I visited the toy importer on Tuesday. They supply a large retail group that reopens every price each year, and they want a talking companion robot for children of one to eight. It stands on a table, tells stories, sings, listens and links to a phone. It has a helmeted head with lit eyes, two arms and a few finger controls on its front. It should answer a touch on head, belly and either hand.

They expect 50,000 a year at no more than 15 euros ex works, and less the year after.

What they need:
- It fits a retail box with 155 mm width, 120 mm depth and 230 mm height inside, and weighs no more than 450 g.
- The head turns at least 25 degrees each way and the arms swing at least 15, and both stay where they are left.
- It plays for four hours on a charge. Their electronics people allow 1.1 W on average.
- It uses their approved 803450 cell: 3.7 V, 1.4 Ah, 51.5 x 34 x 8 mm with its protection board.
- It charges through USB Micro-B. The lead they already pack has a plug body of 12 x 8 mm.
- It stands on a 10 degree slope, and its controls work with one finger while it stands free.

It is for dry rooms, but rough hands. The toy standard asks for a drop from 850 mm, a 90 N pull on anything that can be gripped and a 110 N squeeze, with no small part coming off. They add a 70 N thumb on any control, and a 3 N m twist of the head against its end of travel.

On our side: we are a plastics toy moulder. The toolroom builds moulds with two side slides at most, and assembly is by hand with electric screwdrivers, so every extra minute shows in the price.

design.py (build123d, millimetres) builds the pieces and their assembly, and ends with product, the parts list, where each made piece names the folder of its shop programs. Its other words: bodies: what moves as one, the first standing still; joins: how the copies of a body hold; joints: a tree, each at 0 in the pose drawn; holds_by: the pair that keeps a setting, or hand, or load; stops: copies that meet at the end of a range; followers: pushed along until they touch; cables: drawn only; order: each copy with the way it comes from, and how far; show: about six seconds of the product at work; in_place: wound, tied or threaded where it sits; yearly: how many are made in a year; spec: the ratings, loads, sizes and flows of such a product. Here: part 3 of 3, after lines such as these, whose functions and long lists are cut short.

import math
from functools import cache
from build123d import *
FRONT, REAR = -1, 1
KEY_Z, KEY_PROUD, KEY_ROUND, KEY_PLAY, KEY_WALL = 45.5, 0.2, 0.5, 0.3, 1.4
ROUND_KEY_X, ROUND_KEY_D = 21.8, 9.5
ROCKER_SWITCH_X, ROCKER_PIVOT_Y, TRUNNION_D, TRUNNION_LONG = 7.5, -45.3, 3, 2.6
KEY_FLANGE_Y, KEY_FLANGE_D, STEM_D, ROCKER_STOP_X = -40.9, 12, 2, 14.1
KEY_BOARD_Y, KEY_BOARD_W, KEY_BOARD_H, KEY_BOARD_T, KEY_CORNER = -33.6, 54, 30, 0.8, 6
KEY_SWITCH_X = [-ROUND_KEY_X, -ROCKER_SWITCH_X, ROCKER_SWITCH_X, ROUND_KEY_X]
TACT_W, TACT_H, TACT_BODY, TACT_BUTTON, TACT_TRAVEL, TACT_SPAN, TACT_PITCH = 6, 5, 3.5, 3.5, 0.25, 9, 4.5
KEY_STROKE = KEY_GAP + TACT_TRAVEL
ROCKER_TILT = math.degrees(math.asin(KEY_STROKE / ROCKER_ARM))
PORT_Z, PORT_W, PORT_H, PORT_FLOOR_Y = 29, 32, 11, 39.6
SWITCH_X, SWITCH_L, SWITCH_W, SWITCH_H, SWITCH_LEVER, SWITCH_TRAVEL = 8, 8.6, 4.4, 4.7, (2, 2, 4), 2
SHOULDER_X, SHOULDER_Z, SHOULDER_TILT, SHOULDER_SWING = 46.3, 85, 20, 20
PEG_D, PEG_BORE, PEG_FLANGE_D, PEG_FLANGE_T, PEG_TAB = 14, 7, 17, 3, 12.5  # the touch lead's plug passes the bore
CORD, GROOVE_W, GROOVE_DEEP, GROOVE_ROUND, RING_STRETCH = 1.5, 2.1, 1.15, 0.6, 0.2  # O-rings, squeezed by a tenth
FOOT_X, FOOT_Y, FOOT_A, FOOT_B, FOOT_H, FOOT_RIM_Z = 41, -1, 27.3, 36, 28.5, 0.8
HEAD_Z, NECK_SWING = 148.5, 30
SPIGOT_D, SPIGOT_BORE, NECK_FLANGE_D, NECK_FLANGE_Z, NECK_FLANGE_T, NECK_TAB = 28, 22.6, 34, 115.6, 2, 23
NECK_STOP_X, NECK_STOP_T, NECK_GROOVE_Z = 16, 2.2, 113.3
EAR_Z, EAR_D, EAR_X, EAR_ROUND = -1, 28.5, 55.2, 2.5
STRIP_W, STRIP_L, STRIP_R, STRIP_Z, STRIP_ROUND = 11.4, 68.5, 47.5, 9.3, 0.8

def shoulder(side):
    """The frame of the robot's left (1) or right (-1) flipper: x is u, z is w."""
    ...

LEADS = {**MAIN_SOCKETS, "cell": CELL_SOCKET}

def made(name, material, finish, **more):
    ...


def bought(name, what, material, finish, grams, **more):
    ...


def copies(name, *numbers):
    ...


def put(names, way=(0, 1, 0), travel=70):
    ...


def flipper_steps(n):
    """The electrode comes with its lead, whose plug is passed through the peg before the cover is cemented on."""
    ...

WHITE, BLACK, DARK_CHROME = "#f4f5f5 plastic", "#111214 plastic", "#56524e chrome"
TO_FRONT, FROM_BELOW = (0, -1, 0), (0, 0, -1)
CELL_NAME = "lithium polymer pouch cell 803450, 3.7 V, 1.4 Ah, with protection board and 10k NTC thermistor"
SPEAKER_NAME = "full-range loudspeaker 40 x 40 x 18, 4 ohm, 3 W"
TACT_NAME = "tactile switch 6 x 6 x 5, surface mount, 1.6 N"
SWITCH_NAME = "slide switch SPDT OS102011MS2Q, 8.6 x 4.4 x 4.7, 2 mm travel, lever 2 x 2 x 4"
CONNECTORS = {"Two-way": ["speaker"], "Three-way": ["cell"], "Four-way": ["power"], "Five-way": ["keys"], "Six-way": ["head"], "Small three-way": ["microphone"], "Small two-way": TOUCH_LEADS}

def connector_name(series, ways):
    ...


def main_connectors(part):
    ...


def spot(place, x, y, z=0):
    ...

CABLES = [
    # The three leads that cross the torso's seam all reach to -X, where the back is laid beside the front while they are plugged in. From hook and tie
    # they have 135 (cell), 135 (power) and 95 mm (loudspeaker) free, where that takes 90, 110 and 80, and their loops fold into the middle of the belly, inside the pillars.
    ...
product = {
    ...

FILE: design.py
    "pieces": {name: entry for piece in [
        *(made(name, "ABS", WHITE) for name in (
            "Front torso shell", "Rear torso shell", "Front helmet shell", "Rear helmet shell", "Ear cap", "Head fixing piece", "LED frame", "Flipper shell", "Flipper cover",
            "Left foot dome", "Right foot dome", "Foot sole", "Rocker key", "Left round key", "Right round key", "Key frame", "Switch cap")),
        *(made(name, "ABS", BLACK) for name in ("Neck collar", "Battery cradle", "Battery clamp")),
        made("Face mask", "ABS", BLACK, set=True),
        made("Crown strip", "ABS", DARK_CHROME),
        made("Visor rim", "ABS", DARK_CHROME, set=True),
        made("Visor", "PC", "#0b0d10 smoked clear"),
        made("Diffuser", "PC", "#48fff8 plastic"),
        made("Eye filter", "PET", "#00a4ff plastic"),
        made("Foot pad", "rubber EPDM", "grey rubber"),
        made("Microphone boot", "silicone", "black rubber"),
        made("Speaker gasket", "foam", "black foam"),
        made("Battery pad", "foam", "black foam"),
        *(made(name, "copper", "copper") for name in ("Touch electrode", "Crown electrode")),
        *(made(name, "FR4", "green") for name in ("Main board", "Port board", "Key board")),
        made("Eye board", "FR4", "white"),
        *({f"{name} O-ring": {"bought": f"ORING {d - 2 * GROOVE_DEEP - RING_STRETCH:g}x{CORD}", "material": "rubber NBR"}} for name, d in (("Neck", SPIGOT_D), ("Shoulder", PEG_D))),
        *({f"{name} screw": {"bought": "TAPPING 2.6x8"}} for name in ("Torso", "Helmet", "Fixing piece", "Battery", "Speaker")),
        {"Foot screw": {"bought": "TAPPING 2.6x12"}},
        *({f"{name} screw": {"bought": "TAPPING 2x6"}} for name in ("Eye", "Key", "Board")),
        bought("Cell", CELL_NAME, "foil pouch, lithium polymer", "silver foil", 26.5),
        bought("Cell protection", CELL_NAME, "circuit board under polyimide tape", "yellow tape", 0.85),
        bought("Speaker frame", SPEAKER_NAME, "zinc steel", "zinc steel", 27),
        bought("Speaker magnet", SPEAKER_NAME, "hard ferrite", "black ferrite", 16),
        bought("Speaker cone", SPEAKER_NAME, "paper", "black paper", 0.8, flexible=True),
        bought("Speaker terminals", SPEAKER_NAME, "tinned brass on fibre board", "tin", 0.4),
        bought("Microphone", "omnidirectional electret microphone, 6 mm can, -42 dB", "aluminium", "aluminium", 0.25),
        bought("Antenna", "self-adhesive flexible 2.4 GHz antenna 30 x 7 with U.FL lead", "polyimide", "#8a5a1c plastic", 0.1),
        *(bought(name, "cable tie 2.5 x 100, cut off", "pa6", "white plastic", 0.1, flexible=True) for name in ("Cable tie", "Lead tie")),
        bought("Key switch", TACT_NAME, "pa6", "black plastic", 0.25),
        bought("Key switch button", TACT_NAME, "pom", "grey plastic", 0.03),
        bought("Power switch", SWITCH_NAME, "zinc steel", "zinc steel", 0.37),
        bought("Power switch lever", SWITCH_NAME, "pom", "black plastic", 0.03),
        bought("USB socket", "USB Micro-B socket, vertical, 5 V 1.8 A", "tinned steel", "tin", 0.4),
        *(bought(f"{kind} {part}", connector_name(*LEADS[leads[0]][:2]), "pa6", "#efe9d8 plastic", 0.06 if "Small" in kind else 0.2) for kind, leads in CONNECTORS.items() for part in ("socket", "plug")),
    ] for name, entry in piece.items()},
    "bodies": {
        "torso": ["Front torso shell-1"],
        "head": ["Front helmet shell-1", "Rear helmet shell-1", "Face mask-1", "Visor-1", "Visor rim-1", "Diffuser-1", *copies("Eye filter", 1, 2), "LED frame-1", "Eye board-1", "Cable tie-1",
                 "Crown strip-1", "Crown electrode-1", *copies("Ear cap", 1, 2), "Head fixing piece-1", *copies("Helmet screw", 1, 2, 3, 4), *copies("Fixing piece screw", 1, 2),
                 *copies("Eye screw", 1, 2, 3, 4)],
        "left flipper": ["Flipper shell-1", "Flipper cover-1", "Shoulder O-ring-1", "Touch electrode-1"],
        "right flipper": ["Flipper shell-2", "Flipper cover-2", "Shoulder O-ring-2", "Touch electrode-2"],
        "rocker key": ["Rocker key-1"],
        "left key": ["Left round key-1"],
        "right key": ["Right round key-1"],
        **{f"button {n}": [f"Key switch button-{n}"] for n in (1, 2, 3, 4)},
        "power slider": ["Switch cap-1", "Power switch lever-1"],
    },
    "joins": [  # The flippers' halves are solvent-cemented, the visor is bonded with a black MS polymer, which doesn't craze PC; every other glue is a self-adhesive backing
        *([piece, "Front helmet shell-1", "stake"] for piece in ("Visor rim-1", "Face mask-1")),
        ["Visor-1", "Face mask-1", "glue"],
        ["Diffuser-1", "LED frame-1", "glue"],
        *([f"Eye filter-{n}", "Diffuser-1", "glue"] for n in (1, 2)),
        ["Cable tie-1", "Eye board-1", "tie"],
        ["Lead tie-1", "Rear torso shell-1", "tie"],
        ["Crown electrode-1", "Crown strip-1", "glue"],
        *([f"Flipper shell-{n}", f"Flipper cover-{n}", "glue"] for n in (1, 2)),
        *([f"Touch electrode-{n}", f"Flipper shell-{n}", "glue"] for n in (1, 2)),
        ["Touch electrode-3", "Front torso shell-1", "glue"],
        *([f"Foot pad-{n}", f"Foot sole-{n}", "glue"] for n in (1, 2)),
        ["Microphone boot-1", "Front torso shell-1", "press"],
        ["Microphone-1", "Microphone boot-1", "press"],
        ["Battery pad-1", "Battery cradle-1", "glue"],
        ["Cell-1", "Battery pad-1", "glue"],
        ["Cell protection-1", "Cell-1", "solder"],  # bought as one pack, its tabs spot-welded and taped
        ["Antenna-1", "Battery clamp-1", "glue"],
        *([f"Key switch-{n}", "Key board-1", "solder"] for n in (1, 2, 3, 4)),
        *([socket, "Main board-1", "solder"] for socket in main_connectors("socket")),
        ["Three-way socket-1", "Port board-1", "solder"],
        ["USB socket-1", "Port board-1", "solder"],
        ["Power switch-1", "Port board-1", "solder"],
    ],
    "joints": [  # Neck and shoulders are posed by hand; their O-rings run in silicone grease, which doesn't crack ABS
        {"name": "neck", "type": "hinge", "on": "torso", "moves": "head", "at": [0, 0, NECK_GROOVE_Z], "axis": [0, 0, 1], "range": [-NECK_SWING, NECK_SWING],
         "holds_by": ["Neck O-ring-1", "Front helmet shell-1"]},
        *({"name": f"{name} shoulder", "type": "hinge", "on": "torso", "moves": f"{name} flipper", "at": shoulder(hand).origin, "axis": shoulder(hand).z_dir,
           "range": [-SHOULDER_SWING, SHOULDER_SWING], "holds_by": [f"Shoulder O-ring-{n}", "Front torso shell-1"]} for n, name, hand in ((1, "left", 1), (2, "right", -1))),
        # The keys' ranges end where their switches bottom; under a harder push the key board gives until the key frame stops the key
        {"name": "rocker key", "type": "hinge", "on": "torso", "moves": "rocker key", "at": [0, ROCKER_PIVOT_Y, KEY_Z], "axis": [0, 0, 1], "range": [-ROCKER_TILT, ROCKER_TILT]},
        *({"name": f"{name} key", "type": "slide", "on": "torso", "moves": f"{name} key", "at": [hand * ROUND_KEY_X, KEY_FLANGE_Y, KEY_Z], "axis": [0, 1, 0], "range": [0, KEY_STROKE]}
          for name, hand in (("left", 1), ("right", -1))),
        *({"name": f"button {n}", "type": "slide", "on": "torso", "moves": f"button {n}", "at": [x, KEY_BOARD_Y - TACT_H, KEY_Z], "axis": [0, 1, 0], "range": [0, TACT_TRAVEL]}
          for n, x in enumerate(KEY_SWITCH_X, 1)),
        {"name": "power", "type": "slide", "on": "torso", "moves": "power slider", "at": [-SWITCH_X, PORT_FLOOR_Y, PORT_Z], "axis": [-1, 0, 0], "range": [0, SWITCH_TRAVEL]},
    ],
    "stops": [
        *({"joint": "neck", "at": way * NECK_SWING, "between": ["Neck collar-1", "Front helmet shell-1"]} for way in (-1, 1)),
        *({"joint": f"{name} shoulder", "at": side * hand * SHOULDER_SWING, "between": [f"Flipper cover-{n}", shell]}
          for n, name, hand in ((1, "left", 1), (2, "right", -1)) for side, shell in ((FRONT, "Front torso shell-1"), (REAR, "Rear torso shell-1"))),
    ],
    "followers": [{"joint": f"button {n}", "between": [f"Key switch button-{n}", key], "toward": -1}
                  for n, key in enumerate(("Right round key-1", "Rocker key-1", "Rocker key-1", "Left round key-1"), 1)],
    # Rails. 5 V, 0.8 A: USB socket to the port board, where the TP4056 charges the cell at 0.5 A and a Schottky diode feeds the robot (4.6 V) past it.
    # 3.7 V, 1.5 A at most: cell, three-way lead with the thermistor, 1.5 A fuse, and an AO3401A that USB turns off, so that the cell rests and its charge ends.
    # Either goes through the AO3401A that the slide switch turns on, and the power lead (four-way plug). 3.3 V, 0.6 A: AP2112K on the main board, for
    # processor, memory and microphone. Loudspeaker: MAX98357A, two-way plug. Microphone: MAX9814 (60 dB, automatic gain, its own bias), small three-way plug.
    # Keys: four inputs, five-way plug. Eye lamps: two AO3400A, head lead (six-way plug), which also carries the crown's electrode.
    # Hands and belly: three touch inputs, a small two-way plug each. Antenna: coaxial lead to the module's U.FL.
    "cables": CABLES,
    "order": [
        {"group": "eye panel", "steps": [{"put": ["LED frame-1"]}, put("Diffuser-1", TO_FRONT, 10), put(copies("Eye filter", 1, 2), TO_FRONT, 10)]},
        {"group": "eye board", "steps": [{"put": ["Eye board-1"]}, {"put": ["Cable tie-1"], "in_place": "tied"}]},
        {"group": "crown", "steps": [{"put": ["Crown strip-1"]}, put("Crown electrode-1", FROM_BELOW, 25)]},
        {"group": "collar", "steps": [{"put": ["Neck collar-1"]}, {"put": ["Neck O-ring-1"], "in_place": "opened"}]},  # stretched over the flange
        {"group": "head", "steps": [
            {"put": ["Front helmet shell-1"]}, put("Face mask-1", TO_FRONT, 35), put("Visor rim-1", TO_FRONT, 35), put("Visor-1", TO_FRONT, 35),
            put("@eye panel"), put(copies("Eye screw", 1, 2)), put("@eye board"), put(copies("Eye screw", 3, 4)),
            put("@crown"), put(copies("Ear cap", 1, 2)), put("@collar"), put("Head fixing piece-1"), put(copies("Fixing piece screw", 1, 2)),
            put("Rear helmet shell-1"), put(copies("Helmet screw", 1, 2, 3, 4))]},
        flipper_steps(1), flipper_steps(2),
        {"group": "key board", "steps": [{"put": ["Key board-1"]}, *(put([f"Key switch-{n}", f"Key switch button-{n}"], TO_FRONT, 10) for n in (1, 2, 3, 4))]},
        {"group": "main board", "steps": [{"put": ["Main board-1"]}, put(main_connectors("socket"), travel=10)]},
        {"group": "port board", "steps": [{"put": ["Port board-1"]}, put("USB socket-1", travel=10), put(["Power switch-1", "Power switch lever-1"], travel=10),
                                          put("Three-way socket-1", TO_FRONT, 10), put("Switch cap-1", travel=10)]},
        {"group": "back", "steps": [
            {"put": ["Rear torso shell-1"]}, put("Speaker gasket-1", TO_FRONT), put(["Speaker frame-1", "Speaker magnet-1", "Speaker cone-1", "Speaker terminals-1"], TO_FRONT),
            put(copies("Speaker screw", 1, 2, 3, 4), TO_FRONT), put("@port board", TO_FRONT), put(copies("Board screw", 5, 6), TO_FRONT), {"put": ["Lead tie-1"], "in_place": "tied"},
            put("Three-way plug-1", TO_FRONT)]},  # the cell's plug, which goes in last, while the back lies beside the front
        {"put": ["Front torso shell-1"]}, put(["Rocker key-1", "Left round key-1", "Right round key-1"]), put("Key frame-1"), put(copies("Key screw", 1, 2, 3, 4)),
        put("@key board"), put(copies("Key screw", 5, 6, 7)), put("Microphone boot-1"), put("Microphone-1"), put("Touch electrode-3"),
        put("Battery cradle-1"), put(copies("Battery screw", 1, 2, 3, 4)), put("Battery pad-1"), put(["Cell-1", "Cell protection-1"]), put("Battery clamp-1"), put(copies("Battery screw", 5, 6)),
        put("Antenna-1"), put("@main board"), put(copies("Board screw", 1, 2, 3, 4)),
        put("@head", travel=110), put("@flipper 1"), put("@flipper 2"), put(main_connectors("plug")),  # the front lies face down in a nest that also carries head and flippers
        put("@back"), put(copies("Torso screw", 1, 2, 3, 4)),
        put(["Left foot dome-1", "Right foot dome-1"], FROM_BELOW, 35), put(copies("Foot sole", 1, 2), FROM_BELOW, 15), put(copies("Foot screw", 1, 2, 3, 4), FROM_BELOW, 20),
        put(copies("Foot pad", 1, 2), FROM_BELOW, 10),
    ],

    "show": [
        {"move": {"power": SWITCH_TRAVEL}, "seconds": 0.4}, {"light": True, "seconds": 0.5},
        {"move": {"left key": KEY_STROKE}, "seconds": 0.3}, {"move": {"left key": 0, "rocker key": ROCKER_TILT}, "seconds": 0.3},
        {"move": {"rocker key": -ROCKER_TILT}, "seconds": 0.3}, {"move": {"rocker key": 0, "right key": KEY_STROKE}, "seconds": 0.3},
        {"move": {"right key": 0, "neck": NECK_SWING, "left shoulder": -SHOULDER_SWING, "right shoulder": -SHOULDER_SWING}, "seconds": 1.1},
        {"move": {"neck": -NECK_SWING, "left shoulder": SHOULDER_SWING, "right shoulder": SHOULDER_SWING}, "seconds": 1.6},
        {"move": {"neck": 0, "left shoulder": -SHOULDER_SWING}, "seconds": 1}, {"move": {"left shoulder": 0, "right shoulder": 0}, "seconds": 0.8},
    ],
    "spec": {"size": [137, 106, 205], "grams": 380, "volts": 3.7, "watts": 1.1, "run_hours": 4, "drop_mm": 850,  # mass and power are estimates
             # A hand against each stop, a finger on the keys, the 90 N pull and the 110 N squeeze that toys must bear,
             # and the knock of a fall on the seats of ear and foot (the ear's is taken up by the head's own mass, and doesn't pass the neck)
             "loads": [{"joint": "neck", "newton_metres": 3}, {"joint": "left shoulder", "newton_metres": 2.7},
                       {"on": "Left round key-1", "newtons": 70, "way": [0, 1, 0], "at": [ROUND_KEY_X, -47.1, KEY_Z]},
                       {"on": "Rocker key-1", "newtons": 70, "way": [0, 1, 0], "at": [12, -50.5, KEY_Z]},
                       {"on": "Flipper shell-1", "newtons": 90, "way": -shoulder(1).z_dir, "at": spot(shoulder(1).location, 20, 0, 10.5)},
                       {"on": "Flipper shell-2", "newtons": 90, "way": shoulder(-1).z_dir, "at": spot(shoulder(-1).location, 30, 0, 8.5)},
                       {"on": "Ear cap-1", "newtons": 300, "way": [-1, 0, 0], "at": [EAR_X, 0, HEAD_Z + EAR_Z + 11]},
                       {"on": "Left foot dome-1", "newtons": 300, "way": [0, 1, 0], "at": [FOOT_X, FOOT_Y - FOOT_B, 3]},
                       {"on": "Crown strip-1", "newtons": 110, "way": [0, 0, -1], "at": [0, 0, HEAD_Z + STRIP_Z + STRIP_R]}]},
}
